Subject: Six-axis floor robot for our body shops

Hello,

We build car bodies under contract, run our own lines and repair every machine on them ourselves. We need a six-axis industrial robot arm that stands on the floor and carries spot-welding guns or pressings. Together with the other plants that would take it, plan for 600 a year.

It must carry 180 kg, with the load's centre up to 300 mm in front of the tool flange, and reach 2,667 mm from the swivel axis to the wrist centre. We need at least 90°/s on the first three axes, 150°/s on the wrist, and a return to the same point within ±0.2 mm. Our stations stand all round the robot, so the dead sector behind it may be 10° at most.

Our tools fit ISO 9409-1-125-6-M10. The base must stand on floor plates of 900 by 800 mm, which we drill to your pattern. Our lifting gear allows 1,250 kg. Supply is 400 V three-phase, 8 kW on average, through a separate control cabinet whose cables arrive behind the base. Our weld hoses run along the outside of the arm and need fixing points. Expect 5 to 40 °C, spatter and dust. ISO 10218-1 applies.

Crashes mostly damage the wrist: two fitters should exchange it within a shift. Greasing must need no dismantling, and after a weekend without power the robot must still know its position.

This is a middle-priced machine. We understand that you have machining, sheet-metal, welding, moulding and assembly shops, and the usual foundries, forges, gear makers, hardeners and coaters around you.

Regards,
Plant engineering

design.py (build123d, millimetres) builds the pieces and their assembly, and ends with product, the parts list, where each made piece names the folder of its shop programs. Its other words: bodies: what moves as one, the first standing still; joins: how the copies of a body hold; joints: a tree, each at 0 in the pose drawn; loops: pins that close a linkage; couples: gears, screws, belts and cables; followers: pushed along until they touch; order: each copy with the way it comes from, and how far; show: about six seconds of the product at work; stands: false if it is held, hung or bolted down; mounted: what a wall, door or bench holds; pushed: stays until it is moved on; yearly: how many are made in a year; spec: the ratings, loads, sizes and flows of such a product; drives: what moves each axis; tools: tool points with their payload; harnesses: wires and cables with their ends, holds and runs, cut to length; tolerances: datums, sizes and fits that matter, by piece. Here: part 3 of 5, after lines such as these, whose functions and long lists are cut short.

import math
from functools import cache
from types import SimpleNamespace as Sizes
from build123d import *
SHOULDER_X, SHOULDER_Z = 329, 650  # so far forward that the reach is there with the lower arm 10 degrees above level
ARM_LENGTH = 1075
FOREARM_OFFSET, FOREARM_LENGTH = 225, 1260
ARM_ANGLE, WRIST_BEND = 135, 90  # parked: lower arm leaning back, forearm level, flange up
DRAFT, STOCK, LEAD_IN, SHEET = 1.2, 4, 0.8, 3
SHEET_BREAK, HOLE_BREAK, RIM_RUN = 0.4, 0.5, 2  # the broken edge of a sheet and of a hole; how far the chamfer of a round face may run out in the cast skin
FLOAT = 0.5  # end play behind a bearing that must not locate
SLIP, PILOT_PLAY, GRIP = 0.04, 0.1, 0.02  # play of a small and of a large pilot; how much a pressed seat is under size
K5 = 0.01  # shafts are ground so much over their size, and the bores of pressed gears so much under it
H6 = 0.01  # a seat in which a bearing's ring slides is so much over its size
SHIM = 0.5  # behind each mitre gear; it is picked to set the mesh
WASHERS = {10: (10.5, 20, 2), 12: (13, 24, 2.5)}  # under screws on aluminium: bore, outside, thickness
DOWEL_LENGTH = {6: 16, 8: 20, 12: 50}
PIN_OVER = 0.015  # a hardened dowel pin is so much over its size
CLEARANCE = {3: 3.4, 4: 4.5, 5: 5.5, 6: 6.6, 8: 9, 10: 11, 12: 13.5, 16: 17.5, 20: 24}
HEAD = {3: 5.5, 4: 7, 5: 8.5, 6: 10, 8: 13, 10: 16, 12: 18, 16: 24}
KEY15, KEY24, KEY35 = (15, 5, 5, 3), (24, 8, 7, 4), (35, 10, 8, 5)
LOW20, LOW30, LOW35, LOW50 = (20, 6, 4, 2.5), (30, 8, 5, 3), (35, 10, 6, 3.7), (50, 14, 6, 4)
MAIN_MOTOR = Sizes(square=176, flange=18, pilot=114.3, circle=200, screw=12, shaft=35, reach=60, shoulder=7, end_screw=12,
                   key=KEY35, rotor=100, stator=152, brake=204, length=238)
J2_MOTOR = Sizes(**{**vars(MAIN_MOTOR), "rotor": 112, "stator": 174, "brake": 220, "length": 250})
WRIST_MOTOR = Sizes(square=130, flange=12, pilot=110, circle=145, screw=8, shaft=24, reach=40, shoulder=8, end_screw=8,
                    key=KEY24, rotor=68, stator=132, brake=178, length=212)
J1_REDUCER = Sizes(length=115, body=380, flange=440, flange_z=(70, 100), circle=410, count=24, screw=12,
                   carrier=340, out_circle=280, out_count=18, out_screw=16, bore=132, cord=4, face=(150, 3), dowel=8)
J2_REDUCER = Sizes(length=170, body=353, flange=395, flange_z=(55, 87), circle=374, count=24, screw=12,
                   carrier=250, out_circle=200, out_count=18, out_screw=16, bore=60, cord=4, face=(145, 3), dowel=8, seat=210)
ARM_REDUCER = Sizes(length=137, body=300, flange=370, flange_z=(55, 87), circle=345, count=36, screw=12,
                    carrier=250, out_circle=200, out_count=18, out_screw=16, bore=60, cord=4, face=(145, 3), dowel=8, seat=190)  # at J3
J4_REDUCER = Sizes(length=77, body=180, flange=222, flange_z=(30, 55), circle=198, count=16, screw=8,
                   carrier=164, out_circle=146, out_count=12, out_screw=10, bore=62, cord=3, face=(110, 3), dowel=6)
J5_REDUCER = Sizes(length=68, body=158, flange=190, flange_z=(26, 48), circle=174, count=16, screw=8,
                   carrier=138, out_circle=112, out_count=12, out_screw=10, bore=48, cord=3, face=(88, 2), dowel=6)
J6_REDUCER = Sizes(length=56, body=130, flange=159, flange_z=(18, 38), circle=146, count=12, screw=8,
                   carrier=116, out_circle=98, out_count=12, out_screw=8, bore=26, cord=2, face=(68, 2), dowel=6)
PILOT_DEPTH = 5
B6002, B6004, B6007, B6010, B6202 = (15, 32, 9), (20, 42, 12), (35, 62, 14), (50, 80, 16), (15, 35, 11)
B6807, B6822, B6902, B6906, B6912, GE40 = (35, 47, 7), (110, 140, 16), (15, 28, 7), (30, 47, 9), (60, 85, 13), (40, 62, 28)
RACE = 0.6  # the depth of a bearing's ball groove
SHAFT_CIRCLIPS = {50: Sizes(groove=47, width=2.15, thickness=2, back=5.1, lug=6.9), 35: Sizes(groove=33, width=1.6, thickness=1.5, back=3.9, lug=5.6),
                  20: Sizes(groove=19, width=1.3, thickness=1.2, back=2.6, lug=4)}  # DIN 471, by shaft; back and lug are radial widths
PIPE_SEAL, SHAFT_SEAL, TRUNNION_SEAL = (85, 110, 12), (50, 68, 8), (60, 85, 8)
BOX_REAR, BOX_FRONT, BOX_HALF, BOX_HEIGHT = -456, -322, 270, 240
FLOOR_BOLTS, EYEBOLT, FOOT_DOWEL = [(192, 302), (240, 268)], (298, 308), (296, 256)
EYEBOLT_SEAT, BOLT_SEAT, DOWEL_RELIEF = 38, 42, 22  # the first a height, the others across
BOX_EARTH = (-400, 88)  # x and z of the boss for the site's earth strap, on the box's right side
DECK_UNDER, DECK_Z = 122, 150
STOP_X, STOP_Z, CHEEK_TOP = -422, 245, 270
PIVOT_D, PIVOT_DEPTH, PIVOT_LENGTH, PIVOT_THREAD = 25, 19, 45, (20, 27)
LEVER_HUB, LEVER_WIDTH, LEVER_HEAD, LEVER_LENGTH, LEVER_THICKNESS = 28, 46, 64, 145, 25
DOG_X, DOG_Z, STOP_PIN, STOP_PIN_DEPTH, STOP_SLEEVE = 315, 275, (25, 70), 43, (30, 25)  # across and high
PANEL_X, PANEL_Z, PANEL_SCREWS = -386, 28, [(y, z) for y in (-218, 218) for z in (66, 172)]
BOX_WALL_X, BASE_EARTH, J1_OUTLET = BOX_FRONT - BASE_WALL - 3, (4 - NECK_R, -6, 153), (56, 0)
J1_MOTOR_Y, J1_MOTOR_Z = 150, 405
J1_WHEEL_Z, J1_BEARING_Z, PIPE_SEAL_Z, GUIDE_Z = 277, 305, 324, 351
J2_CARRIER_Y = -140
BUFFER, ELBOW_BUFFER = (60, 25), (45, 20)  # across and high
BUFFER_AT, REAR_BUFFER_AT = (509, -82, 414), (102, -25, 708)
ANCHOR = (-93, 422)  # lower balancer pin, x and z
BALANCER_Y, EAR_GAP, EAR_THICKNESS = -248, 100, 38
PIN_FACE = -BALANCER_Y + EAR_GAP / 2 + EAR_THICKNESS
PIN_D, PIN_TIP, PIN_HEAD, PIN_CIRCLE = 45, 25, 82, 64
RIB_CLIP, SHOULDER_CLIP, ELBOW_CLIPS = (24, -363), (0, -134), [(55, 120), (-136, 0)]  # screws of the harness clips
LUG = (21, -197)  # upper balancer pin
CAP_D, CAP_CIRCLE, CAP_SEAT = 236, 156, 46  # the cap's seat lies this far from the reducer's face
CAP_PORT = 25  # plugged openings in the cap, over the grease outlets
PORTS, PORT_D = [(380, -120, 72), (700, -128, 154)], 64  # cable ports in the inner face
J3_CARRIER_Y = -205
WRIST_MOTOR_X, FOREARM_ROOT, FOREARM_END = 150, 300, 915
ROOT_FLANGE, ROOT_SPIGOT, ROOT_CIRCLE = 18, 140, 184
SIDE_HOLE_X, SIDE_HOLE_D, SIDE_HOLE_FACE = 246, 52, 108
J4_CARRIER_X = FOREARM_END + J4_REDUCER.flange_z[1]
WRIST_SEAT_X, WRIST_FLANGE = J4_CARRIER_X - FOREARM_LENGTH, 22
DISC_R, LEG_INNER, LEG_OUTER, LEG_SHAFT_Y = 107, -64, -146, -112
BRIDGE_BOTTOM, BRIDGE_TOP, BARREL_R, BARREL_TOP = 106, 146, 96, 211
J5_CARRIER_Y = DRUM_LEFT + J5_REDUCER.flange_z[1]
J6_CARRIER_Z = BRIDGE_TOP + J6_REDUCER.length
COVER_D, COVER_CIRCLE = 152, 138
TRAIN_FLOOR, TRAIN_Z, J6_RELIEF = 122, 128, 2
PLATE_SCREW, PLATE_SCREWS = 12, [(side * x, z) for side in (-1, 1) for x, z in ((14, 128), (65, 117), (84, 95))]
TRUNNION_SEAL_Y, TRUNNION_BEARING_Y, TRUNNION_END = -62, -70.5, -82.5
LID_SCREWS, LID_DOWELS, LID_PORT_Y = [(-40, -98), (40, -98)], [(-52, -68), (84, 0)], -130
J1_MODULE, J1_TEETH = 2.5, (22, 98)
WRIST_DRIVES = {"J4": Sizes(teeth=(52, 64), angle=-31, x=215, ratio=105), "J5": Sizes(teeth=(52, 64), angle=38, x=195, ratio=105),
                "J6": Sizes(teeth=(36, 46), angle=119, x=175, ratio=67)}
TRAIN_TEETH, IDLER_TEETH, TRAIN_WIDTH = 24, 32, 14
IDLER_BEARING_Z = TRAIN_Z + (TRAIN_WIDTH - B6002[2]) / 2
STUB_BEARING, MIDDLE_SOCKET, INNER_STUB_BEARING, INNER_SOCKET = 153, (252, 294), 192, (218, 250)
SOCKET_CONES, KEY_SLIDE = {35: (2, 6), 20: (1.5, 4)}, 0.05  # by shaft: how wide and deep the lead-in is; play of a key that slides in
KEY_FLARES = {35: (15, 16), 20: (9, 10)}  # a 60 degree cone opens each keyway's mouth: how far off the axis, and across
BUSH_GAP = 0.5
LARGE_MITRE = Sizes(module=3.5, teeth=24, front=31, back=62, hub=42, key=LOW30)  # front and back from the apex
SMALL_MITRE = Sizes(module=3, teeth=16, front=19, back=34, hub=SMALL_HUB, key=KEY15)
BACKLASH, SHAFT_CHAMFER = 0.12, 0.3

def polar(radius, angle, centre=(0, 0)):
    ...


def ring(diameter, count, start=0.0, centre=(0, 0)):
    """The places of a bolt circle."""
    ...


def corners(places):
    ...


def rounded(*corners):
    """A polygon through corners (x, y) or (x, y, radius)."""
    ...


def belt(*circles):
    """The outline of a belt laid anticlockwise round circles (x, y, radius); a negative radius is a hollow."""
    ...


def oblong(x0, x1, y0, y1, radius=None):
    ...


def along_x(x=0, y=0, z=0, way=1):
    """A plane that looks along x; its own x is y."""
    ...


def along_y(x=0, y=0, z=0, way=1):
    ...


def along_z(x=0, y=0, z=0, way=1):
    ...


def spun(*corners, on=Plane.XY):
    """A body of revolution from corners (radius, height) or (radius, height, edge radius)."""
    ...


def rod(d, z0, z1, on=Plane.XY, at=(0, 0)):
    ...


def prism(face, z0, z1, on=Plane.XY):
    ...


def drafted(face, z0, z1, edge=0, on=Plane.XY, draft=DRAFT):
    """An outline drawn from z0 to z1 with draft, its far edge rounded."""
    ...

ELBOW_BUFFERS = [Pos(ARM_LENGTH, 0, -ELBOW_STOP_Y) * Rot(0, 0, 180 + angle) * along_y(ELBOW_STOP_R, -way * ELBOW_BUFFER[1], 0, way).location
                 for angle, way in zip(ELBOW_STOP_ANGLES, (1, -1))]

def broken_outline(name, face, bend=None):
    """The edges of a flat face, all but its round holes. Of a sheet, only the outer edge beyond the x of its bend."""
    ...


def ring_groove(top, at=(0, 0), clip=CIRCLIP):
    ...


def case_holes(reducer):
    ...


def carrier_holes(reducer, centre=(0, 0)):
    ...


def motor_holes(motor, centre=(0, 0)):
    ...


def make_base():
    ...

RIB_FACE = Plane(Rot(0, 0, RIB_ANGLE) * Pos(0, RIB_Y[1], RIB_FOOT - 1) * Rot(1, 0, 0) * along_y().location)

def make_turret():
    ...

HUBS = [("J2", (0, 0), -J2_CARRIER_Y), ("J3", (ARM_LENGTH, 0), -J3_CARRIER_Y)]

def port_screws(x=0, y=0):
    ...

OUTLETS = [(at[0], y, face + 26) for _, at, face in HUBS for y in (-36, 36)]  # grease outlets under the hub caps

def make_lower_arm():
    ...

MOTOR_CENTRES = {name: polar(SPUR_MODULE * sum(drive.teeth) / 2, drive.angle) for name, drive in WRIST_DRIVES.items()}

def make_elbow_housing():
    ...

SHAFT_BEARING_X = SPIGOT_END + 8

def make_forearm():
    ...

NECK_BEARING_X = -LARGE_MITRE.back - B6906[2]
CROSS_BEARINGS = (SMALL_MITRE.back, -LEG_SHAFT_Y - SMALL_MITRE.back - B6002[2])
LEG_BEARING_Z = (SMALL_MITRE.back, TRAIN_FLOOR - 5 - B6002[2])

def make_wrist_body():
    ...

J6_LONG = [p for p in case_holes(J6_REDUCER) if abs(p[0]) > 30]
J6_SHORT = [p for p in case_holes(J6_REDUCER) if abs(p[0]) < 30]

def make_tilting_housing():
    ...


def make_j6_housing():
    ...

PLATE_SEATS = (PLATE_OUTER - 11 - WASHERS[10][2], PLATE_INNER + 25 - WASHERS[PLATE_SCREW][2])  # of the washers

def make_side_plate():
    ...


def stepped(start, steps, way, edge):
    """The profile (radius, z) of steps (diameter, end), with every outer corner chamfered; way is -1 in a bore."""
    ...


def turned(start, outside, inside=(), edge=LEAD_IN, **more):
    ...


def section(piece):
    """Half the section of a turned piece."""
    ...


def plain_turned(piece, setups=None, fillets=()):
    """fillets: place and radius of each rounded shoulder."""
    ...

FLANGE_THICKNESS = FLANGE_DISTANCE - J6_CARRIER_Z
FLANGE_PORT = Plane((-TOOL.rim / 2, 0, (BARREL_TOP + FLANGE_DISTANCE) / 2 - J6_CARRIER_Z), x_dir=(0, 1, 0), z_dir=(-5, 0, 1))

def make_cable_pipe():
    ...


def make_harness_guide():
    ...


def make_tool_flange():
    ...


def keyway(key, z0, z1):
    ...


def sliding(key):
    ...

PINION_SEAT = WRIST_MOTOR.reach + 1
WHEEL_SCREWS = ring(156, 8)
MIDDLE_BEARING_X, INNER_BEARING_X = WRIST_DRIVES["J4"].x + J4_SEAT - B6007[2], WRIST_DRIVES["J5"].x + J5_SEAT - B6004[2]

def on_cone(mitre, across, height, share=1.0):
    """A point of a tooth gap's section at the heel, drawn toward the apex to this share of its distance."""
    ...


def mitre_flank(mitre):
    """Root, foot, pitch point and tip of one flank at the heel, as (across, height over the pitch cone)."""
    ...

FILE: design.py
def mitre_blank(mitre, bores):
    tip, heel = on_cone(mitre, 0, mitre.module), on_cone(mitre, 0, -2 * mitre.module)
    back = mitre.back - SHIM
    blank = turned(mitre.front, [(mitre.hub, back)], [*bores, (mitre.key[0] - K5, back)], key=(mitre.key, mitre.front, back), mitre=mitre)
    blank.outside = [(tip.X * mitre.front / tip.Z, mitre.front), (tip.X, tip.Z), (heel.X, heel.Z), (mitre.hub / 2, heel.Z), *blank.outside[-2:]]
    return blank


MITRE_SEAT_END = SMALL_MITRE.back + B6202[2]
LARGE_BLANK = mitre_blank(LARGE_MITRE, [(B6202[1] - K5, MITRE_SEAT_END)])  # the keyway runs out inside this seat
SMALL_BLANK = mitre_blank(SMALL_MITRE, [])


def mitre_gear(blank):
    mitre = blank.mitre
    root, *flank = mitre_flank(mitre)

    def gap(share):
        left, right = ([on_cone(mitre, side * u, h, share) for u, h in (root, *flank)] for side in (-1, 1))
        return Wire([Edge.make_line(left[0], right[0]), Edge.make_line(*right[:2]), Edge.make_three_point_arc(*right[1:]),
                     Edge.make_line(right[3], left[3]), Edge.make_three_point_arc(*left[:0:-1]), Edge.make_line(left[1], left[0])])

    with BuildPart() as part:
        revolve(section(blank), Axis.Z)
        with PolarLocations(0, mitre.teeth, 180 / mitre.teeth):
            add(Solid.make_loft([gap(0.55), gap(1.1)], ruled=True), mode=Mode.SUBTRACT)
        add(keyway(*blank.key), mode=Mode.SUBTRACT)
    return part.part


def make_large_mitre_gear():
    return mitre_gear(LARGE_BLANK)


def make_small_mitre_gear():
    return mitre_gear(SMALL_BLANK)


def shaft(key, bore, start, end, length, inset, open_end=None, nose=0, circlip=None):
    """A ground bar or tube with a keyseat near each end. At an open end the seat runs out, and the key is driven in last;
    a plain nose finds its socket before the key does. circlip: where its groove begins."""
    keys = (start + inset * (open_end != 0) + length / 2, end - (nose or inset) * (open_end != 1) - length / 2)
    seats = [(z + way * length / 2, 2 * length) if k == open_end else (z, length) for k, (z, way) in enumerate(zip(keys, (-1, 1)))]
    groove = circlip and ring_groove(circlip + SHAFT_CIRCLIPS[key[0]].width, clip=SHAFT_CIRCLIPS[key[0]])
    return Sizes(d=key[0], bore=bore, start=start, end=end, key=key, length=length, keys=keys, seats=seats, groove=groove)


# Three tubes, borne at their ends only. The inner one is the first to whirl, at 3900 rpm; they run at 3000 at most
CIRCLIP_ROOM = 3  # between a bearing and the end of the tube ahead of it
OUTER_SHAFT = shaft(LOW50, 38, MIDDLE_BEARING_X + B6007[2] + CIRCLIP_ROOM, J4_CARRIER_X - 25, 32, 4, circlip=SHAFT_BEARING_X + B6010[2])
MIDDLE_SHAFT = shaft(LOW35, 23, INNER_BEARING_X + B6004[2] + CIRCLIP_ROOM, FOREARM_LENGTH - MIDDLE_SOCKET[0] - 1, 22, 3, nose=8,
                     circlip=MIDDLE_BEARING_X + B6007[2])
INNER_SHAFT = shaft(LOW20, 10, WRIST_DRIVES["J6"].x, FOREARM_LENGTH - INNER_SOCKET[0] - 1, 16, 2, nose=6, circlip=INNER_BEARING_X + B6004[2])
INNER_STUB = shaft(KEY15, 0, SMALL_MITRE.front, INNER_SOCKET[0] - 0.5, 12, 1.5)
CROSS_SHAFT = shaft(KEY15, 0, SMALL_MITRE.front, -LEG_SHAFT_Y - SMALL_MITRE.front, 12, 1.5, open_end=0)
LEG_SHAFT = shaft(KEY15, 0, SMALL_MITRE.front, TRAIN_Z + TRAIN_WIDTH, 12, 1.5)
STUB_START, STUB_KEY, COUPLING_START = MITRE_SEAT_END + 0.7, 14, INNER_STUB_BEARING + B6902[2]
MIDDLE_STUB = turned(STUB_START, [(B6906[0] + K5, -NECK_BEARING_X), (33, STUB_BEARING - 1), (B6807[0] + K5, STUB_BEARING + B6807[2]),
                                  (41, STUB_BEARING + 12), (48, MIDDLE_SOCKET[1])],
                     [(20, INNER_STUB_BEARING - FLOAT), (B6902[1] + H6, COUPLING_START + 1), (32, MIDDLE_SOCKET[0]), (MIDDLE_SHAFT.d + K5 + SLIP, MIDDLE_SOCKET[1])],
                     key=LOW30, seats=[(STUB_START, 2 * STUB_KEY)], keyways=[(sliding(LOW35), *MIDDLE_SOCKET)], takes=MIDDLE_SHAFT.d)
COUPLING = turned(COUPLING_START, [(23, COUPLING_START + 1), (30, INNER_SOCKET[1])],
                  [(INNER_STUB.d - K5, INNER_SOCKET[0]), (INNER_SHAFT.d + K5 + SLIP, INNER_SOCKET[1])],
                  seats=[], keyways=[(KEY15, COUPLING_START, INNER_SOCKET[1]), (sliding(LOW20), *INNER_SOCKET)], takes=INNER_SHAFT.d)
for socket_piece in (MIDDLE_STUB, COUPLING):
    (wide, deep), (r, _) = SOCKET_CONES[socket_piece.takes], socket_piece.inside[-2]
    socket_piece.inside[-2:] = [(r, socket_piece.end - deep), (r + wide, socket_piece.end)]
MIDDLE_STUB.inside[2:4] = [(MIDDLE_STUB.bores[0][0] / 2, MIDDLE_STUB.bores[0][1])]  # the clearance hole needs no lead-in


def guide_bush(bar, around, length):
    """Pressed on a shaft just inside the front end of the tube around it. It carries the shaft while the wrist is off, and runs clear once that is on."""
    return turned(0, [(around.bore - 2 * BUSH_GAP, length)], [(bar.d - GRIP, length)], SHAFT_CHAMFER, place=around.end - 5 - length)


MIDDLE_BUSH, INNER_BUSH = guide_bush(MIDDLE_SHAFT, OUTER_SHAFT, 16), guide_bush(INNER_SHAFT, MIDDLE_SHAFT, 12)


def key_shape(key, length, z=0):
    """A round-ended key as it lies on +x of a shaft."""
    d, width, height, seat = key
    outline = belt((0, (width - length) / 2, width / 2), (0, (length - width) / 2, width / 2))
    return prism(outline, d / 2 - seat, d / 2 - seat + height, along_x(z=z))


def keyed_shaft(bar):
    with BuildPart() as part:
        with BuildSketch(Plane.XY.offset(bar.start)):
            Circle((bar.d + K5) / 2)
            if bar.bore:
                Circle(bar.bore / 2, mode=Mode.SUBTRACT)
        extrude(amount=bar.end - bar.start)
        chamfer([e for e in part.edges().filter_by(GeomType.CIRCLE) if e.radius > bar.bore / 2 + 1], SHAFT_CHAMFER)
        add([key_shape(bar.key, length, z) for z, length in bar.seats], mode=Mode.SUBTRACT)
        if bar.groove:
            add(tube(bar.d + 1, bar.groove.d, bar.groove.floor, bar.groove.top), mode=Mode.SUBTRACT)
    return part.part


def keyed_socket(piece):
    with BuildPart() as part:
        revolve(section(piece), Axis.Z)
        add([*[keyway(*way) for way in piece.keyways], *[key_shape(piece.key, length, z) for z, length in piece.seats]], mode=Mode.SUBTRACT)
        off, d = KEY_FLARES[piece.takes]
        add(spun((0, -d / 2 / math.tan(math.radians(30))), (d / 2, 0), (0, 0), on=along_z(off, 0, piece.end)), mode=Mode.SUBTRACT)
    return part.part


def make_middle_bush():
    return plain_turned(MIDDLE_BUSH)


def make_inner_bush():
    return plain_turned(INNER_BUSH)


def make_middle_stub():
    return keyed_socket(MIDDLE_STUB)


def make_coupling():
    return keyed_socket(COUPLING)


def make_inner_stub():
    return keyed_shaft(INNER_STUB)


def make_outer_shaft():
    return keyed_shaft(OUTER_SHAFT)


def make_middle_shaft():
    return keyed_shaft(MIDDLE_SHAFT)


def make_inner_shaft():
    return keyed_shaft(INNER_SHAFT)


def make_cross_shaft():
    return keyed_shaft(CROSS_SHAFT)


def make_leg_shaft():
    return keyed_shaft(LEG_SHAFT)


# ---------------------------------------------------------------- sheet pieces


def blank(outline, thickness, *hole_sets, windows=()):
    """A flat piece: hole_sets are (diameter, places)."""
    return Sizes(outline=outline, thickness=thickness, holes=hole_sets, windows=windows)


def disc(d):
    return Face(Wire.make_circle(d / 2))


def flat_piece(sheet, broken=None):
    """broken: the face, 0 for the lower and -1 for the upper, whose outer edge is broken up to the bend."""
    with BuildPart() as part:
        with BuildSketch():
            add(sheet.outline)
            for d, places in sheet.holes:
                with Locations(*places):
                    Circle(d / 2, mode=Mode.SUBTRACT)
            for window in sheet.windows:
                add(window, mode=Mode.SUBTRACT)
        extrude(amount=sheet.thickness)
        if broken is not None:
            chamfer(part.faces().sort_by(Axis.Z)[broken].outer_wire().edges().sort_by(Axis.X)[1:], SHEET_BREAK)
    return part.part


LEG_FACE = Plane((0, 0, 0), x_dir=(0, 0, 1), z_dir=(-1, 0, 0))


def angle_piece(foot, leg, broken=(None, None)):
    """Two blanks and a square bend between them. x of both runs from the outer corner; the foot lies on z = 0."""
    t = foot.thickness
    half = max(v.Y for v in foot.outline.vertices() if v.X < 2 * t + 0.1)
    flats = [flat_piece(foot, broken[0]), LEG_FACE.offset(-t) * flat_piece(leg, broken[1])]
    with BuildPart() as part:
        revolve(oblong(2 * t, 3 * t, -half, half).rotate(Axis((2 * t, 0, 0), (0, 1, 0)), -90), Axis((2 * t, 0, 2 * t), (0, 1, 0)), 90)
        add(flats)
    return part.part


def flap(*half):
    """An outline that starts at a bend and is symmetric about x; half gives its corners on one side."""
    side = [(2 * SHEET, half[0][1]), *half]
    return rounded(*[(x, -y, *r) for x, y, *r in side], *side[::-1])


def about(centres, offset):
    return [(x + dx, y + dy) for x, y in centres for dx, dy in corners([offset])]


def insert_outline(shell, across=0.0, along=0.0, radius=3):
    """An outline that lies so far outside a connector's insert."""
    x, y = shell.insert
    return oblong(-x - across, x + across, -y - along, y + along, radius)


# Connector panel, deep in the rear box: places are height and y
# Bulkhead housings to EN 175301-801, size 24 B for the motors and 16 B for the encoders; hole and insert are half sizes
CONNECTOR_Z = 42
POWER_HOUSING = Sizes(at=(CONNECTOR_Z, 76), hole=(16, 65), insert=(17, 55.5))
SIGNAL_HOUSING = Sizes(at=(CONNECTOR_Z, -62), hole=(16, 51.5), insert=(17, 42))
HOUSINGS, INSERT_DEPTH = (POWER_HOUSING, SIGNAL_HOUSING), 12
# The power connector's frame holds six modules in three banks of twelve contacts; an outer bank's 13th way is an earth terminal of the frame
MODULE_PITCH = 14.7
MODULE_Y = [(k - 2.5) * MODULE_PITCH for k in range(6)]
BANKS = {"X1A": Sizes(modules=MODULE_Y[3:], contacts=(4, 1), cavity=6, ways=13, amps=40, mm2=6),
         "X1B": Sizes(modules=MODULE_Y[1:3], contacts=(3, 2), cavity=4, ways=12, amps=16, mm2=4),
         "X1C": Sizes(modules=MODULE_Y[:1], contacts=(4, 3), cavity=3, ways=13, amps=10, mm2=2.5)}
BATTERY_AT, BATTERY_HOLE, CELL_PLACES = (118, -150), (38, 48), corners([(18, 18)])
BOARD_AT, BOARD_HOLE, BOARD_SIZE, STANDOFF = (125, -30), (20, 30), (50, 70, 1.6), 10
TRAY_TIE, EARTH_AT = 165, (58, 0)
TRAY_END, EDGE_PROTECTOR = TRAY_TIE + 11, (22, 15, 2.5)  # the protector's length, legs and wall; the tie goes round it and the bundle
HATCH_HOLE = (24, 47)
HATCH = blank(oblong(-36, 36, -54, 54, 5), 2, (4.2, corners([BOARD_HOLE])), (5, corners([HATCH_HOLE])))  # the board comes out on it
PANEL_NUTS = [at for shell in HOUSINGS for at in about([shell.at], shell.hole)] + about([BATTERY_AT], BATTERY_HOLE)
HATCH_NUTS = about([BOARD_AT], HATCH_HOLE)
PANEL_HOLES = [(z - PANEL_Z, y) for y, z in PANEL_SCREWS]
PANEL_FOOT = blank(flap((36, 230, 5), (36, 32, 10), (TRAY_END, 32, 8)), SHEET, (8.7, [EARTH_AT]),
                   windows=[Pos(TRAY_TIE, y) * oblong(-6, 6, -2.5, 2.5, 2) for y in (-14, 14)])
PANEL_LEG = blank(flap((166, 230, 5)), SHEET, (5.4, PANEL_NUTS + HATCH_NUTS), (7, PANEL_HOLES),
                  windows=[*[Pos(*shell.at) * insert_outline(shell, 0.5, 1) for shell in HOUSINGS], Pos(*BATTERY_AT) * oblong(-40, 40, -40, 40, 6),
                           Pos(*BOARD_AT) * oblong(-29, 29, -39, 39, 4)])
PANEL_CUTS = {"face": (LEG_FACE, [broken_outline("face", 0, 2 * SHEET)]), "underside": (along_z(way=-1), [broken_outline("foot", 0, 2 * SHEET)])}
BRACKET_TIE = 24
BRACKET_FOOT = blank(flap((32, 22, 5)), SHEET, (CLEARANCE[6], [(20, y) for y, _ in port_screws()]))
BRACKET_LEG = blank(flap((BRACKET_TIE - 6, 22, 2), (BRACKET_TIE - 6, 12, 2), (BRACKET_TIE + 6, 12, 2), (BRACKET_TIE + 6, 17, 2), (BRACKET_TIE + 11, 17, 2)), SHEET)
HUB_CAP = blank(disc(CAP_D), 2, (CLEARANCE[6], ring(CAP_CIRCLE, 3)), (CAP_PORT, [(x, y) for x, y, _ in OUTLETS[:2]]))
WRIST_COVER = blank(disc(COVER_D), 3, (CLEARANCE[5], ring(COVER_CIRCLE, 6)))
COVER_GASKET = blank(disc(COVER_D), 1, (CLEARANCE[5], ring(COVER_CIRCLE, 6)), (123, [(0, 0)]))
LEVER_SIDE = [(0, LEVER_WIDTH / 2), (LEVER_LENGTH - 30, LEVER_WIDTH / 2, 20), (LEVER_LENGTH - 18, LEVER_HEAD / 2, 6), (LEVER_LENGTH - 4, LEVER_HEAD / 2, 4)]

STOP_LEVER = blank((disc(2 * LEVER_HUB) + rounded(*[(x, -y, *r) for x, y, *r in LEVER_SIDE], (LEVER_LENGTH, 0, 100), *LEVER_SIDE[::-1])).face(),
                   LEVER_THICKNESS, (PIVOT_D + 0.4, [(0, 0)]))


def make_hub_cap():
    return flat_piece(HUB_CAP)


def make_wrist_cover():
    return flat_piece(WRIST_COVER)


def make_cover_gasket():
    return flat_piece(COVER_GASKET)


def make_stop_lever():
    return flat_piece(STOP_LEVER)


def make_connector_panel():
    return angle_piece(PANEL_FOOT, PANEL_LEG, broken=(0, -1))


def make_board_hatch():
    return flat_piece(HATCH)


def make_cable_bracket():
    return angle_piece(BRACKET_FOOT, BRACKET_LEG)


def make_backup_board():
    """It feeds the six encoders from the battery"""
    x, y, thickness = BOARD_SIZE
    return flat_piece(blank(oblong(-x / 2, x / 2, -y / 2, y / 2), thickness, (3.2, corners([BOARD_HOLE]))))


# ---------------------------------------------------------------- bought parts


def tube(outside, inside, z0, z1):
    return spun((inside / 2, z0), (outside / 2, z0), (outside / 2, z1), (inside / 2, z1))


def hexagon(across, z0, z1):
    return prism(rounded(*ring(across / math.cos(math.radians(30)), 6)), z0, z1)


def unit(bodies, hollows=()):
    """A bought part, drawn simply."""
    with BuildPart() as part:
        add(bodies)
        if hollows:
            add(hollows, mode=Mode.SUBTRACT)
    return part.part


@cache
def make_cap_screw(size, length):
    head, r = HEAD[size] / 2, size / 2
    return unit(spun((0, -length), (r - 0.5, -length), (r, 0.5 - length), (r, 0), (head, 0), (head, 0.9 * size), (0.88 * head, size), (0, size)),
                hexagon(round(0.82 * size), 0.45 * size, size))


@cache
def make_button_screw(size, length):
    head, r = (0.875 if size > 5 else 0.95) * size, size / 2
    return unit(spun((0, -length), (r, -length), (r, 0), (head, 0), (0.9 * head, 0.22 * size), (0.42 * head, 0.55 * size), (0, 0.55 * size)),
                hexagon(0.6 * size, 0.2 * size, size))


def make_set_screw(size, length):
    return unit(rod(size, -length, 0), hexagon(size / 2, -size / 2, 0))


def make_shoulder_screw():
    (size, length), top = PIVOT_THREAD, PIVOT_LENGTH + 16
    return unit([rod(size, -length, 0), rod(PIVOT_D - SLIP, 0, PIVOT_LENGTH), rod(36, PIVOT_LENGTH, top)], hexagon(12, top - 9, top))


def make_dowel(d, length):
    return unit(spun((0, 0), (0.4 * d, 0), (d / 2, 0.1 * d), (d / 2, length - 0.1 * d), (0.4 * d, length), (0, length)))


def make_key(key, length):
    return unit(key_shape(key, length))


def make_washer(bore, outside, thickness):
    return unit(tube(outside, bore, 0, thickness))


def make_circlip(clip):
    return unit(tube(clip.groove, clip.inside, 0, clip.thickness), prism(oblong(0, clip.groove, -4, 4), 0, clip.width))


def make_shaft_circlip(bar):
    """It tapers from its back to the two lugs for the pliers."""
    clip = SHAFT_CIRCLIPS[bar.d]
    band = rod(clip.groove + 1.5 * clip.back, 0, clip.thickness, at=(-clip.back / 4, 0))
    lugs = rod(clip.groove + 2 * clip.lug, 0, clip.thickness) & prism(oblong(0, clip.groove, -clip.lug - 1, clip.lug + 1), 0, clip.width)
    return unit([band, lugs], [rod(clip.groove, 0, clip.width), prism(oblong(0, clip.groove, -1, 1), 0, clip.width)])


def make_eyebolt():
    return unit([rod(24, -36, 0), spun((0, 0), (25, 0), (25, 8), (16, 18), (0, 18)), Solid.make_torus(35, 10, Plane.XZ).moved(Pos(0, 0, 45.5))])


def make_grease_nipple(size):
    return unit([rod(size, -6, 0), hexagon(size + 1, 0, 4), spun((0, 4), (3, 4), (2.4, 8), (3.3, 10), (2, 12), (0, 12))])


def make_buffer(d, height):
    return unit([rod(10, -16, 0), spun((0, 0), (d / 2, 0), (d / 2, height, 4), (0, height))])


def make_sealing_cap():
    return unit(rod(SIDE_HOLE_D, 0, 7), rod(SIDE_HOLE_D - 7, 0, 5))


def make_cap_plug():
    """z runs outward from the hub cap's inner face."""
    return unit([rod(CAP_PORT, -2, HUB_CAP.thickness), rod(CAP_PORT + 6, HUB_CAP.thickness, HUB_CAP.thickness + 2)])


def make_lip_seal(size):
    bore, outside, width = size
    return unit(tube(outside, bore, 0, width), tube(outside - 5, bore + 5, 0, width - 2.5))


def make_inner_ring(size, race=0.0, corner=0.0):
    bore, outside, width = size
    land = bore + 0.32 * (outside - bore)
    body = spun((land / 2, 0), (land / 2, width), *stepped(0, [(bore, width)], -1, corner)[::-1])
    return unit(body, [tube(outside, land - 2 * race, width / 3, 2 * width / 3)] if race else ())


def make_outer_ring(size, race=0.0):
    bore, outside, width = size
    land = bore + 0.32 * (outside - bore) + 0.1
    return unit([tube(outside, land, 0.3, width - 0.3), tube(outside, outside - 0.32 * (outside - bore), 0, width),
                 tube(outside, land - 2 * race, width / 3 + 0.05, 2 * width / 3 - 0.05)])


def make_o_ring(bore, cord):
    return unit(Solid.make_torus((bore + cord) / 2, cord / 2))


def face_ring(motor):
    """Bore and cord of the O-ring in a motor's flange."""
    return (114, 2) if motor is WRIST_MOTOR else (120, 3)


def spigot_ring(reducer):
    return round(reducer.body - 1.6 * reducer.cord), reducer.cord


def face_groove(bore, cord):
    """It squeezes its O-ring by a fifth."""
    return tube(bore + 2.4 * cord, bore - 0.4 * cord, 0, 0.8 * cord)


def motor_outline(motor):
    """A square whose corners are cut back for the screws."""
    half = motor.square / 2 - 1
    cut = (motor.circle / 2 - HEAD[motor.screw] / 2 - 1.5) * math.sqrt(2) - half
    return rounded(*[(x, y, 14) for x, y in ((half, cut), (cut, half), (-cut, half), (-half, cut), (-half, -cut), (-cut, -half), (cut, -half), (half, -cut))])


def make_motor_stator(motor):
    half = motor.square / 2
    return unit([prism(oblong(-half, half, -half, half, 14), 0, motor.flange), prism(motor_outline(motor), motor.flange, motor.stator),
                 rod(motor.pilot - PILOT_PLAY, -5, 0)],
                [rod(motor.shaft + 6.2, -5, motor.stator), rod(motor.rotor + 1.6, 24, motor.stator), face_groove(*face_ring(motor)),
                 *[rod(CLEARANCE[motor.screw], 0, motor.flange, at=at) for at in motor_holes(motor)]])


def make_motor_rotor(motor):
    """Shaft with its key, magnet drum and brake disc."""
    return unit([rod(motor.shaft, -motor.reach, 0), rod(motor.shaft + 6, -motor.shoulder, motor.brake - 2), rod(motor.rotor, 28, motor.stator - 6),
                 rod(motor.rotor + 14, motor.stator + 3, motor.stator + 9),
                 key_shape(motor.key, motor.reach - motor.shoulder - 7, -(motor.reach + motor.shoulder) / 2)],
                rod(motor.end_screw, -motor.reach, 2.4 * motor.end_screw - motor.reach))


def motor_sockets(motor):
    """The mouths of the power and the encoder socket, as planes that look outward."""
    if motor is not WRIST_MOTOR:
        return along_x(motor.square / 2 + 8, 0, motor.brake - 26), along_x(motor.square / 2 - 8, 0, motor.length - 16)
    return along_z(28, 18, motor.length + 3), along_z(28, -18, motor.length + 3)


def make_motor_brake(motor):
    socket = [rod(24, -12, 0, motor_sockets(motor)[0])] * (motor is not WRIST_MOTOR)
    return unit([prism(motor_outline(motor), motor.stator, motor.brake), *socket],
                [rod(motor.rotor + 18, motor.stator, motor.stator + 9.3), rod(motor.shaft + 6.2, motor.stator, motor.brake)])


def make_motor_encoder(motor):
    r = motor.square / 2 - (16 if motor is not WRIST_MOTOR else 4)
    sockets = [rod(d, -14, 0, mouth) for d, mouth in zip((20, 14), motor_sockets(motor))][motor is not WRIST_MOTOR:]
    return unit([spun((0, motor.brake), (r, motor.brake), (r - 2, motor.length, 12), (0, motor.length)), *sockets],
                rod(2 * r - 24, motor.brake, motor.length - 14))


def pin_slot(reducer, circle, face, way):
    """It runs radially, so the dowel only clocks what the pilot centres."""
    r, depth = reducer.dowel / 2, DOWEL_LENGTH[reducer.dowel] / 2 + 1
    return prism(belt((circle / 2 - 0.5, 0, r), (circle / 2 + 0.5, 0, r)), *sorted((face, face + way * depth)))


def make_reducer_case(reducer):
    z0, z1 = reducer.flange_z
    bore, cord = spigot_ring(reducer)
    return unit([rod(reducer.body - PILOT_PLAY, PILOT_DEPTH + 2, reducer.length), rod(reducer.flange, z0, z1)],
                [rod(reducer.carrier, 0, reducer.length), tube(reducer.body + 2, bore, z1 + 8 - 0.7 * cord, z1 + 8 + 0.7 * cord),
                 pin_slot(reducer, reducer.circle, z1, -1), *[rod(CLEARANCE[reducer.screw], z0, z1, at=at) for at in case_holes(reducer)]])


def input_collar(reducer, play=0.0):
    return rod(reducer.bore + 8 + 2 * play, reducer.length / 2 - 3 - play, reducer.length / 2 + 3 + play)


def make_reducer_carrier(reducer):
    return unit(rod(reducer.carrier - PILOT_PLAY, 0, reducer.length),
                [rod(reducer.bore, 0, reducer.length), input_collar(reducer, 0.1), face_groove(*reducer.face),
                 pin_slot(reducer, reducer.out_circle, 0, 1), *[rod(reducer.out_screw, 0, 2 * reducer.out_screw, at=at) for at in carrier_holes(reducer)]])


def make_j1_reducer_input():
    top = J1_WHEEL_Z - DECK_Z
    return unit([rod(J1_REDUCER.bore - 0.2, 50, top), input_collar(J1_REDUCER), rod(174, top - 10, top)],
                [rod(100, 0, top), *[rod(8, top - 10, top, at=at) for at in WHEEL_SCREWS]])


INPUT_GEAR = 160  # from the motor's flange to the end of an arm reducer's input gear


def make_arm_reducer_input():
    """z runs from the motor's flange."""
    end, top = -MAIN_MOTOR.reach, -MAIN_MOTOR.shoulder
    return unit([rod(ARM_REDUCER.bore - 0.2, -90, top), rod(40, -INPUT_GEAR, -90)],
                [rod(CLEARANCE[12], -INPUT_GEAR, top), rod(MAIN_MOTOR.shaft, end - 1, top), keyway(MAIN_MOTOR.key, end - 1, top)])


def make_j4_reducer_input():
    end = J4_CARRIER_X - OUTER_SHAFT.end - 1.5
    return unit([rod(J4_REDUCER.bore - 0.2, 8, J4_REDUCER.length), input_collar(J4_REDUCER)],
                [rod(42, 0, end), rod(OUTER_SHAFT.d + K5 + SLIP, end, J4_REDUCER.length), keyway(OUTER_SHAFT.key, end, J4_REDUCER.length)])


def make_j5_reducer_input():
    collar = J5_CARRIER_Y - LARGE_MITRE.back
    return unit([rod(J5_REDUCER.bore - 0.2, 10, collar), input_collar(J5_REDUCER), rod(LOW30[0] + K5, collar, collar + 18)],
                key_shape(LOW30, STUB_KEY, collar + 9))


def make_j6_reducer_input():
    collar = J6_CARRIER_Z - TRAIN_Z - TRAIN_WIDTH
    return unit([rod(J6_REDUCER.bore - 0.2, 10, collar), input_collar(J6_REDUCER), rod(15 + K5, collar, collar + 18), key_shape(KEY15, 14, collar + 9)])


def bulkhead(shell, cavities):
    """Bulkhead housing with its insert; z runs outward from the panel. cavities: across and place, one for each contact."""
    return unit([prism(insert_outline(shell, 4.5, 14.5, 5), 0, 4), prism(insert_outline(shell, 3, 3, 5), 4, 29), prism(insert_outline(shell), -INSERT_DEPTH, 0)],
                [prism(insert_outline(shell), 16, 29), *[rod(CLEARANCE[4], 0, 4, at=at) for at in corners([shell.hole])],
                 *[rod(d, 8, 16, at=at) for d, at in cavities]])


def make_base_connector():
    return bulkhead(SIGNAL_HOUSING, [(3, at) for at in corners([(x, y) for x in (3.5, 10.5) for y in (3.5, 10.5, 17.5, 24.5, 31.5)])])


def make_power_connector():
    """Frame and modules are drawn as one insert"""
    cavities = []
    for bank in BANKS.values():
        across, along = bank.contacts
        places = [place.position for place in GridLocations(32 / across, 14 / along, across, along)]
        cavities += [(bank.cavity, (at.X, y + at.Y)) for y in bank.modules for at in places]
    return bulkhead(POWER_HOUSING, cavities)


def make_edge_protector():
    """It keeps the bundle off the tray's end; the sheet's lower edge lies at the origin."""
    length, leg, wall = EDGE_PROTECTOR
    return unit(prism(oblong(-leg, wall, -wall, SHEET + wall, 1), -length / 2, length / 2, Plane.XZ),
                prism(oblong(-leg, 0, -length, length), 0, SHEET))


CAP_SCREWS = [(0, -32), (0, 32)]


def make_battery_case():
    return unit([prism(oblong(-46, 46, -54, 54, 5), 0, 4), prism(oblong(-39.5, 39.5, -39.5, 39.5, 6), -61, 0)],
                [*[rod(33.6, -57.5, 4, at=at) for at in CELL_PLACES], *[rod(CLEARANCE[4], 0, 4, at=at) for at in corners([BATTERY_HOLE])],
                 *[rod(4, -6, 4, at=at) for at in CAP_SCREWS]])


def make_battery_cap():
    return unit(drafted(oblong(-40, 40, -40, 40, 6), 4, 9, 2), [rod(CLEARANCE[4], 4, 9, at=at) for at in CAP_SCREWS])


def make_cell():
    return unit([rod(33, -30.75, 29.25), rod(9, 29.25, 30.75)])


def make_clinch_nut(size):
    shank, body, height = {4: (5.4, 7.9, 2), 6: (8.7, 11, 4)}[size]
    return unit([tube(shank, size, -0.9, 0), tube(body, size, 0, height)])


def make_standoff():
    return unit(tube(4.2, 3, 0, STANDOFF))


def clip_eye(d):
    """The middle of a harness clip, as a plane that looks along the harness."""
    return along_y(d / 2 + 12, 0, d / 2 + 3)


def make_harness_clip(d):
    return unit([rod(d + 5.6, -10, 10, clip_eye(d)), prism(oblong(-9, d / 2 + 12, -10, 10, 4), 0, 2.4)], [rod(d, -10, 10, clip_eye(d)), rod(6.4, 0, 3)])


# The arm asks 472 to 678 between the pins from buffer to buffer, and 455 with the front buffer crushed to a fifth of its height
SPRING_ROD, SPRING_BORE, SPRING_LENGTHS = 50, 72, (450, 685)  # the gas spring's inside, and its pins shut and open
CYLINDER_BORE, CYLINDER_END, GUARD_START = (84, 335), 365, 78  # the first two from the upper pin, the last from the lower
PISTON = (SPRING_LENGTHS[1] - CYLINDER_BORE[1], SPRING_LENGTHS[0] - CYLINDER_BORE[0])


def spring_eye():
    return [rod(84, -20, 20, along_y()), rod(40, 20, 100)]


def make_balancer_rod():
    """z runs from the lower pin to the upper one. The rod is hollow and holds gas; the piston is open and only guides it."""
    return unit([*spring_eye(), spun((0, 50), (20, 50), (42, GUARD_START), (0, GUARD_START)), rod(SPRING_ROD, GUARD_START, PISTON[0]),
                 rod(SPRING_BORE - 0.2, *PISTON)],
                [rod(GE40[1], -30, 30, along_y()), rod(38, 120, PISTON[1]), *[rod(6, *PISTON, at=at) for at in ring(61, 4)]])


def make_balancer_guard():
    return unit([rod(93, GUARD_START, 298), rod(90, 298, 308)], [rod(86, GUARD_START + 5, 308), rod(SPRING_ROD, GUARD_START, 308)])


def make_balancer_wiper():
    return unit(tube(95, 84.4, 298, 318), rod(90, 298, 308))


def make_balancer_cylinder():
    """z runs from the upper pin to the lower one."""
    return unit([*spring_eye(), spun((0, 50), (22, 50), (42, 78, 12), (42, CYLINDER_END), (0, CYLINDER_END))],
                [rod(GE40[1], -30, 30, along_y()), rod(SPRING_BORE, *CYLINDER_BORE), rod(SPRING_ROD + 0.1, CYLINDER_BORE[1], CYLINDER_END)])


# ---------------------------------------------------------------- where everything sits

FLIP = Rot(180, 0, 0)
FLOOR = Rot(0, 0, 90)  # the robot faces +y
SHOULDER = FLOOR * Pos(SHOULDER_X, 0, SHOULDER_Z)
ARM = SHOULDER * Plane.XZ.location * Rot(0, 0, ARM_ANGLE)
ELBOW_X, ELBOW_Z = polar(ARM_LENGTH, ARM_ANGLE, (SHOULDER_X, SHOULDER_Z))
ELBOW = FLOOR * Pos(ELBOW_X, 0, ELBOW_Z)
FOREARM = ELBOW * along_x(0, 0, FOREARM_OFFSET).location
WRIST = ELBOW * Pos(FOREARM_LENGTH, 0, FOREARM_OFFSET)
TILT = WRIST * Rot(0, 90 - WRIST_BEND, 0)


def up(z):
    return Pos(0, 0, z)


def turn(degrees):
    return Rot(0, 0, degrees)


def spread(frame, places, z=0):
    return [frame * Pos(x, y, z) for x, y in places]


def meshing(direction, teeth):
    """How far a pinion is turned that lies in this direction from its wheel."""
    return direction + 180 + (direction * teeth[1] + 180) / teeth[0]


J1_UNIT = FLOOR * up(DECK_Z)
ARM_UNITS = [SHOULDER * along_y(0, J2_CARRIER_Y).location, ELBOW * along_y(0, J3_CARRIER_Y).location]
ARM_CARRIERS = [ARM * Pos(*at, face) * FLIP for _, at, face in HUBS]
J4_UNIT = FOREARM * up(J4_CARRIER_X) * FLIP
J5_UNIT = WRIST * along_y(0, J5_CARRIER_Y, 0, -1).location
J6_UNIT = TILT * up(J6_CARRIER_Z) * FLIP
RIM_OUTLET = TILT * up(J6_CARRIER_Z) * FLANGE_PORT.location

J1_MOTOR = FLOOR * Pos(0, J1_MOTOR_Y, J1_MOTOR_Z)
MOTOR_FACES = [ARM_UNITS[0] * up(J2_REDUCER.seat), ARM_UNITS[1] * up(ARM_REDUCER.seat)]
MAIN_MOTORS = [J1_MOTOR, MOTOR_FACES[0] * turn(180), MOTOR_FACES[1]]
MAIN_ROTORS = [J1_MOTOR * turn(meshing(90, J1_TEETH)), *MAIN_MOTORS[1:]]
WRIST_MOTORS = [FOREARM * Pos(*MOTOR_CENTRES[name], WRIST_MOTOR_X) * FLIP for name in WRIST_DRIVES]
WRIST_PINIONS = [FOREARM * Pos(*MOTOR_CENTRES[name], WRIST_MOTOR_X) * turn(meshing(drive.angle, drive.teeth)) for name, drive in WRIST_DRIVES.items()]

NECK = WRIST * along_x(way=-1).location
J5_GEAR = WRIST * along_y().location * turn(180 / LARGE_MITRE.teeth)
CROSS = WRIST * along_y(way=-1).location * turn(180 / SMALL_MITRE.teeth)
LEG = TILT * Pos(0, LEG_SHAFT_Y)
IDLER_AT = TILT * Pos(0, LEG_SHAFT_Y / 2)
COVER = TILT * along_y(0, LEG_OUTER, 0, -1).location
SMALL_BEARINGS = [*[CROSS * up(z) for z in CROSS_BEARINGS], *[LEG * up(z) for z in LEG_BEARING_Z]]
# Where both rings turn under the load, or are pressed for another reason, the bearing has the wider clearance C3
BEARINGS = {"J1 wheel bearing": (B6822, "6822", 600, [FLOOR * up(J1_BEARING_Z)]),
            "Outer shaft bearing": (B6010, "6010", 260, [FOREARM * up(SHAFT_BEARING_X)]),
            "Middle shaft bearing": (B6007, "6007-2RS C3", 155, [FOREARM * up(MIDDLE_BEARING_X)]),
            "Inner shaft bearing": (B6004, "6004-2RS C3", 70, [FOREARM * up(INNER_BEARING_X)]),
            "Neck bearing": (B6906, "6906", 50, [NECK * up(LARGE_MITRE.back)]),
            "Middle stub bearing": (B6807, "6807-2RS", 30, [NECK * up(STUB_BEARING)]),
            "Mitre bearing": (B6202, "6202 C3", 45, [NECK * up(SMALL_MITRE.back)]),
            "Inner stub bearing": (B6902, "6902-2RS", 16, [NECK * up(INNER_STUB_BEARING)]),
            "Idler bearing": (B6002, "6002 C3", 30, [IDLER_AT * up(IDLER_BEARING_Z)]),
            "Trunnion bearing": (B6912, "6912 C3", 190, [WRIST * along_y(0, TRUNNION_BEARING_Y, 0, -1).location])}
LARGE_MITRES, SMALL_MITRES = [NECK, J5_GEAR], [NECK, CROSS, CROSS * up(-LEG_SHAFT_Y) * FLIP, LEG]

PINS = [FLOOR * along_y(ANCHOR[0], 0, ANCHOR[1], -1).location, ARM * Pos(*LUG)]
EYES = [pin * up(-BALANCER_Y) for pin in PINS]
BALANCER_WAY = EYES[1].position - EYES[0].position
BALANCER_ENDS = [Plane(eye.position, x_dir=Vector(1, 0, 0).cross(BALANCER_WAY), z_dir=way * BALANCER_WAY).location for eye, way in zip(EYES, (1, -1))]
BEARINGS["Eye bearing"] = (GE40, "GE40 spherical plain, PTFE-lined and sealed, needs no grease", 320, [eye * up(-GE40[2] / 2) for eye in EYES])

PANEL = FLOOR * Pos(PANEL_X, 0, PANEL_Z)
PANEL_FACE = PANEL * LEG_FACE.location
POWER_CONNECTOR, SIGNAL_CONNECTOR = spread(PANEL_FACE, [shell.at for shell in HOUSINGS])
BATTERY = PANEL_FACE * Pos(*BATTERY_AT)
BOARD = PANEL_FACE * Pos(*BOARD_AT, HATCH.thickness - STANDOFF) * FLIP
EARTHS = [PANEL * Pos(*EARTH_AT, SHEET), FLOOR * along_x(*BASE_EARTH, -1).location]
BRACKETS = [ARM * Pos(x, y + 22, face) * FLIP * turn(-90) for x, y, face in PORTS]
MAIN_BUNDLE, ARM_BUNDLE = 28, 22
CLIPS = [FLOOR * RIB_FACE.location * Pos(*RIB_CLIP) * turn(180), MOTOR_FACES[0] * Pos(*SHOULDER_CLIP) * turn(-90),
         *[MOTOR_FACES[1] * Pos(*at) * turn(angle) for at, angle in zip(ELBOW_CLIPS, (48, 180))]]


def case_screws(frame, reducer, places=None):
    return spread(frame * up(reducer.flange_z[0]) * FLIP, places or case_holes(reducer))


def carrier_screws(frame, reducer, grip):
    return spread(frame * FLIP, carrier_holes(reducer), grip)


def dowels(reducer, case, carrier=None):
    """The two that clock a reducer's case and its carrier."""
    half = DOWEL_LENGTH[reducer.dowel] / 2
    return [case * Pos(reducer.circle / 2, 0, reducer.flange_z[1] - half), (carrier or case) * Pos(reducer.out_circle / 2, 0, -half)]


MAIN_DOWELS = dowels(J1_REDUCER, J1_UNIT) + dowels(J2_REDUCER, ARM_UNITS[0], ARM_CARRIERS[0]) + dowels(ARM_REDUCER, ARM_UNITS[1], ARM_CARRIERS[1])
WRIST_DOWELS = [*spread(TILT, LID_DOWELS, BRIDGE_TOP - 8), *dowels(J4_REDUCER, J4_UNIT), *dowels(J5_REDUCER, J5_UNIT), *dowels(J6_REDUCER, J6_UNIT),
                FOREARM * Pos(ROOT_CIRCLE / 2, 0, FOREARM_ROOT - 8)]

# Cap screws of grade 12.9, all set with medium thread lock; in or on aluminium they are tightened as 8.8: size, length and places
SCREWS = {
    "J1 case screw": (12, 50, case_screws(J1_UNIT, J1_REDUCER)),
    "J1 carrier screw": (16, 55, carrier_screws(J1_UNIT, J1_REDUCER, DECK_Z - DECK_UNDER)),
    "J1 wheel screw": (8, 25, spread(FLOOR, WHEEL_SCREWS, J1_WHEEL_Z + 15)),
    "J1 pinion screw": (12, 80, [MAIN_ROTORS[0] * FLIP * up(118)]),
    "J2 case screw": (12, 50, case_screws(ARM_UNITS[0], J2_REDUCER)),
    "Arm case screw": (12, 50, case_screws(ARM_UNITS[1], ARM_REDUCER)),
    "Arm carrier screw": (16, 55, [p for _, at, face in HUBS for p in spread(ARM, carrier_holes(ARM_REDUCER, at), face + CAP_SEAT - 18)]),
    "Input gear screw": (12, 120, [frame * up(-INPUT_GEAR) * FLIP for frame in MOTOR_FACES]),
    "Main motor screw": (12, 35, [p for frame in MAIN_MOTORS for p in spread(frame, motor_holes(MAIN_MOTOR), MAIN_MOTOR.flange)]),
    "Wrist motor screw": (8, 25, [p for frame in WRIST_MOTORS for p in spread(frame, motor_holes(WRIST_MOTOR), WRIST_MOTOR.flange)]),
    "Wrist pinion screw": (8, 20, [frame * up(PINION_SEAT + 3) for frame in WRIST_PINIONS]),
    "Balancer pin screw": (8, 20, [p for frame in PINS for p in spread(frame, ring(PIN_CIRCLE, 4, 45), PIN_FACE + 5)]),
    "Forearm screw": (10, 40, spread(FOREARM, ring(ROOT_CIRCLE, 16, 11.25), FOREARM_ROOT + ROOT_FLANGE + WASHERS[10][2])),
    "J4 case screw": (8, 40, case_screws(J4_UNIT, J4_REDUCER)),
    "J4 carrier screw": (10, 35, carrier_screws(J4_UNIT, J4_REDUCER, WRIST_FLANGE)),
    "J5 case screw": (8, 35, case_screws(J5_UNIT, J5_REDUCER)),
    "J5 carrier screw": (10, 35, spread(TILT * along_y().location, carrier_holes(J5_REDUCER), PLATE_SEATS[0] + WASHERS[10][2])),
    "Side plate screw": (PLATE_SCREW, 50, spread(TILT * along_y().location, [(x, -z) for x, z in PLATE_SCREWS], PLATE_SEATS[1] + WASHERS[PLATE_SCREW][2])),
    "J6 long case screw": (8, 55, case_screws(J6_UNIT, J6_REDUCER, J6_LONG)),
    "J6 short case screw": (8, 35, case_screws(J6_UNIT, J6_REDUCER, J6_SHORT)),
    "J6 housing screw": (6, 16, spread(TILT, LID_SCREWS, BRIDGE_TOP + 7)),
    "Tool flange screw": (8, 20, carrier_screws(J6_UNIT, J6_REDUCER, FLANGE_THICKNESS - 9)),
    "Panel screw": (6, 12, spread(PANEL_FACE, PANEL_HOLES)),
    "Earth screw": (6, 8, EARTHS),
    "Box screw": (8, 20, [FLOOR * along_y(BOX_EARTH[0], -BOX_HALF - 6, BOX_EARTH[1], -1).location]),
    "Clip screw": (6, 12, [clip * up(2.4) for clip in CLIPS] + [p for frame in BRACKETS for p in spread(frame, BRACKET_FOOT.holes[0][1], SHEET)]),
}


def screws(name):
    size, length, places = SCREWS[name]
    return copies(places, make_cap_screw(size, length))


def washers(name):
    size, _, places = SCREWS[name]
    return copies([place * up(-WASHERS[size][2]) for place in places], make_washer(*WASHERS[size]))


def copies(places, piece):
    return [place * piece for place in places]


def inner_rings(name, corner=0.0):
    return copies(BEARINGS[name][3], make_inner_ring(BEARINGS[name][0], RACE, corner))


def outer_rings(name):
    return copies(BEARINGS[name][3], make_outer_ring(BEARINGS[name][0], RACE))


def o_rings(frames, reducer):
    return copies([frame * up(reducer.flange_z[1] + 8) for frame in frames], make_o_ring(*spigot_ring(reducer)))


def carrier_rings(frames, reducer):
    return copies([frame * up(0.3 * reducer.face[1]) for frame in frames], make_o_ring(*reducer.face))


def keys(bar, frame):
    return copies([frame * up(z) for z in bar.keys], make_key(bar.key, bar.length))


if __name__ == "__main__":
    assembly = Compound(children=[
        FLOOR * make_base(),  # Base-1
        FLOOR * make_turret(),  # Turret-1
        ARM * make_lower_arm(),  # Lower arm-1
        ELBOW * make_elbow_housing(),  # Elbow housing-1
        FOREARM * make_forearm(),  # Forearm-1
        WRIST * make_wrist_body(),  # Wrist body-1
        TILT * make_tilting_housing(),  # Tilting housing-1
        TILT * make_side_plate(),  # Side plate-1
        TILT * make_j6_housing(),  # J6 housing-1
        TILT * up(J6_CARRIER_Z) * make_tool_flange(),  # Tool flange-1
        FLOOR * make_cable_pipe(),  # Cable pipe-1
        FLOOR * up(PIPE_SEAL_Z) * make_lip_seal(PIPE_SEAL),  # Pipe seal-1
        *copies([place * turn(-55) for place in spread(FLOOR, corners([EYEBOLT]), EYEBOLT_SEAT)], make_eyebolt()),  # Eyebolt
        FLOOR * Pos(STOP_X, 0, STOP_Z) * make_stop_lever(),  # Stop lever-1
        FLOOR * Pos(STOP_X, 0, STOP_Z - PIVOT_DEPTH) * make_shoulder_screw(),  # Stop pivot-1
        FLOOR * Pos(DOG_X, 0, DOG_Z + STOP_PIN_DEPTH) * FLIP * make_dowel(STOP_PIN[0] + PIN_OVER, STOP_PIN[1]),  # Stop pin-1
        FLOOR * Pos(DOG_X, 0, DOG_Z) * FLIP * make_washer(STOP_PIN[0] - 1, *STOP_SLEEVE),  # Stop sleeve-1
        *copies([FLOOR * Pos(*BUFFER_AT), FLOOR * Pos(*REAR_BUFFER_AT)], make_buffer(*BUFFER)),  # Shoulder buffer
        *copies([ARM * frame for frame in ELBOW_BUFFERS], make_buffer(*ELBOW_BUFFER)),  # Elbow buffer
        FLOOR * up(GUIDE_Z) * make_harness_guide(),  # Harness guide-1

        *copies([ARM * Pos(*at, face + CAP_SEAT) for _, at, face in HUBS], make_hub_cap()),  # Hub cap
        *copies([ARM * Pos(x, y, z - 26 + CAP_SEAT) for x, y, z in OUTLETS], make_cap_plug()),  # Cap plug
        *copies([p for _, at, face in HUBS for p in spread(ARM, ring(CAP_CIRCLE, 3, 0, at), face + CAP_SEAT + HUB_CAP.thickness)],
                make_button_screw(6, 12)),  # Hub cap screw
        COVER * make_cover_gasket(),  # Cover gasket-1
        COVER * up(0.8) * make_wrist_cover(),  # Wrist cover-1
        *copies(spread(COVER, ring(COVER_CIRCLE, 6), 0.8 + WRIST_COVER.thickness), make_button_screw(5, 12)),  # Cover screw

        *copies(MAIN_MOTORS[::2], make_motor_stator(MAIN_MOTOR)),  # Main motor stator
        *copies(MAIN_ROTORS[::2], make_motor_rotor(MAIN_MOTOR)),  # Main motor rotor
        *copies(MAIN_MOTORS[::2], make_motor_brake(MAIN_MOTOR)),  # Main motor brake
        *copies(MAIN_MOTORS[::2], make_motor_encoder(MAIN_MOTOR)),  # Main motor encoder
        MAIN_MOTORS[1] * make_motor_stator(J2_MOTOR),  # J2 motor stator-1
        MAIN_ROTORS[1] * make_motor_rotor(J2_MOTOR),  # J2 motor rotor-1
        MAIN_MOTORS[1] * make_motor_brake(J2_MOTOR),  # J2 motor brake-1
        MAIN_MOTORS[1] * make_motor_encoder(J2_MOTOR),  # J2 motor encoder-1
        *copies([frame * up(0.9) for frame in MAIN_MOTORS], make_o_ring(*face_ring(MAIN_MOTOR))),  # Main motor O-ring
        *copies(WRIST_MOTORS, make_motor_stator(WRIST_MOTOR)),  # Wrist motor stator
        *copies([frame * FLIP for frame in WRIST_PINIONS], make_motor_rotor(WRIST_MOTOR)),  # Wrist motor rotor
        *copies(WRIST_MOTORS, make_motor_brake(WRIST_MOTOR)),  # Wrist motor brake
        *copies(WRIST_MOTORS, make_motor_encoder(WRIST_MOTOR)),  # Wrist motor encoder
        *copies([frame * up(0.6) for frame in WRIST_MOTORS], make_o_ring(*face_ring(WRIST_MOTOR))),  # Wrist motor O-ring

        J1_UNIT * make_reducer_case(J1_REDUCER),  # J1 reducer case-1
        J1_UNIT * make_reducer_carrier(J1_REDUCER),  # J1 reducer carrier-1
        J1_UNIT * make_j1_reducer_input(),  # J1 reducer input-1
        *o_rings([J1_UNIT], J1_REDUCER),  # J1 O-ring
        *carrier_rings([J1_UNIT], J1_REDUCER),  # J1 carrier O-ring
        ARM_UNITS[0] * make_reducer_case(J2_REDUCER),  # J2 reducer case-1
        ARM_CARRIERS[0] * make_reducer_carrier(J2_REDUCER),  # J2 reducer carrier-1
        MAIN_ROTORS[1] * make_arm_reducer_input(),  # J2 reducer input-1
        *o_rings(ARM_UNITS[:1], J2_REDUCER),  # J2 O-ring
        ARM_UNITS[1] * make_reducer_case(ARM_REDUCER),  # Arm reducer case-1
        ARM_CARRIERS[1] * make_reducer_carrier(ARM_REDUCER),  # Arm reducer carrier-1
        MAIN_ROTORS[2] * make_arm_reducer_input(),  # Arm reducer input-1
        *o_rings(ARM_UNITS[1:], ARM_REDUCER),  # Arm O-ring
        *carrier_rings(ARM_UNITS, ARM_REDUCER),  # Arm carrier O-ring
        J4_UNIT * make_reducer_case(J4_REDUCER),  # J4 reducer case-1
        J4_UNIT * make_reducer_carrier(J4_REDUCER),  # J4 reducer carrier-1
        J4_UNIT * make_j4_reducer_input(),  # J4 reducer input-1
        *o_rings([J4_UNIT], J4_REDUCER),  # J4 O-ring
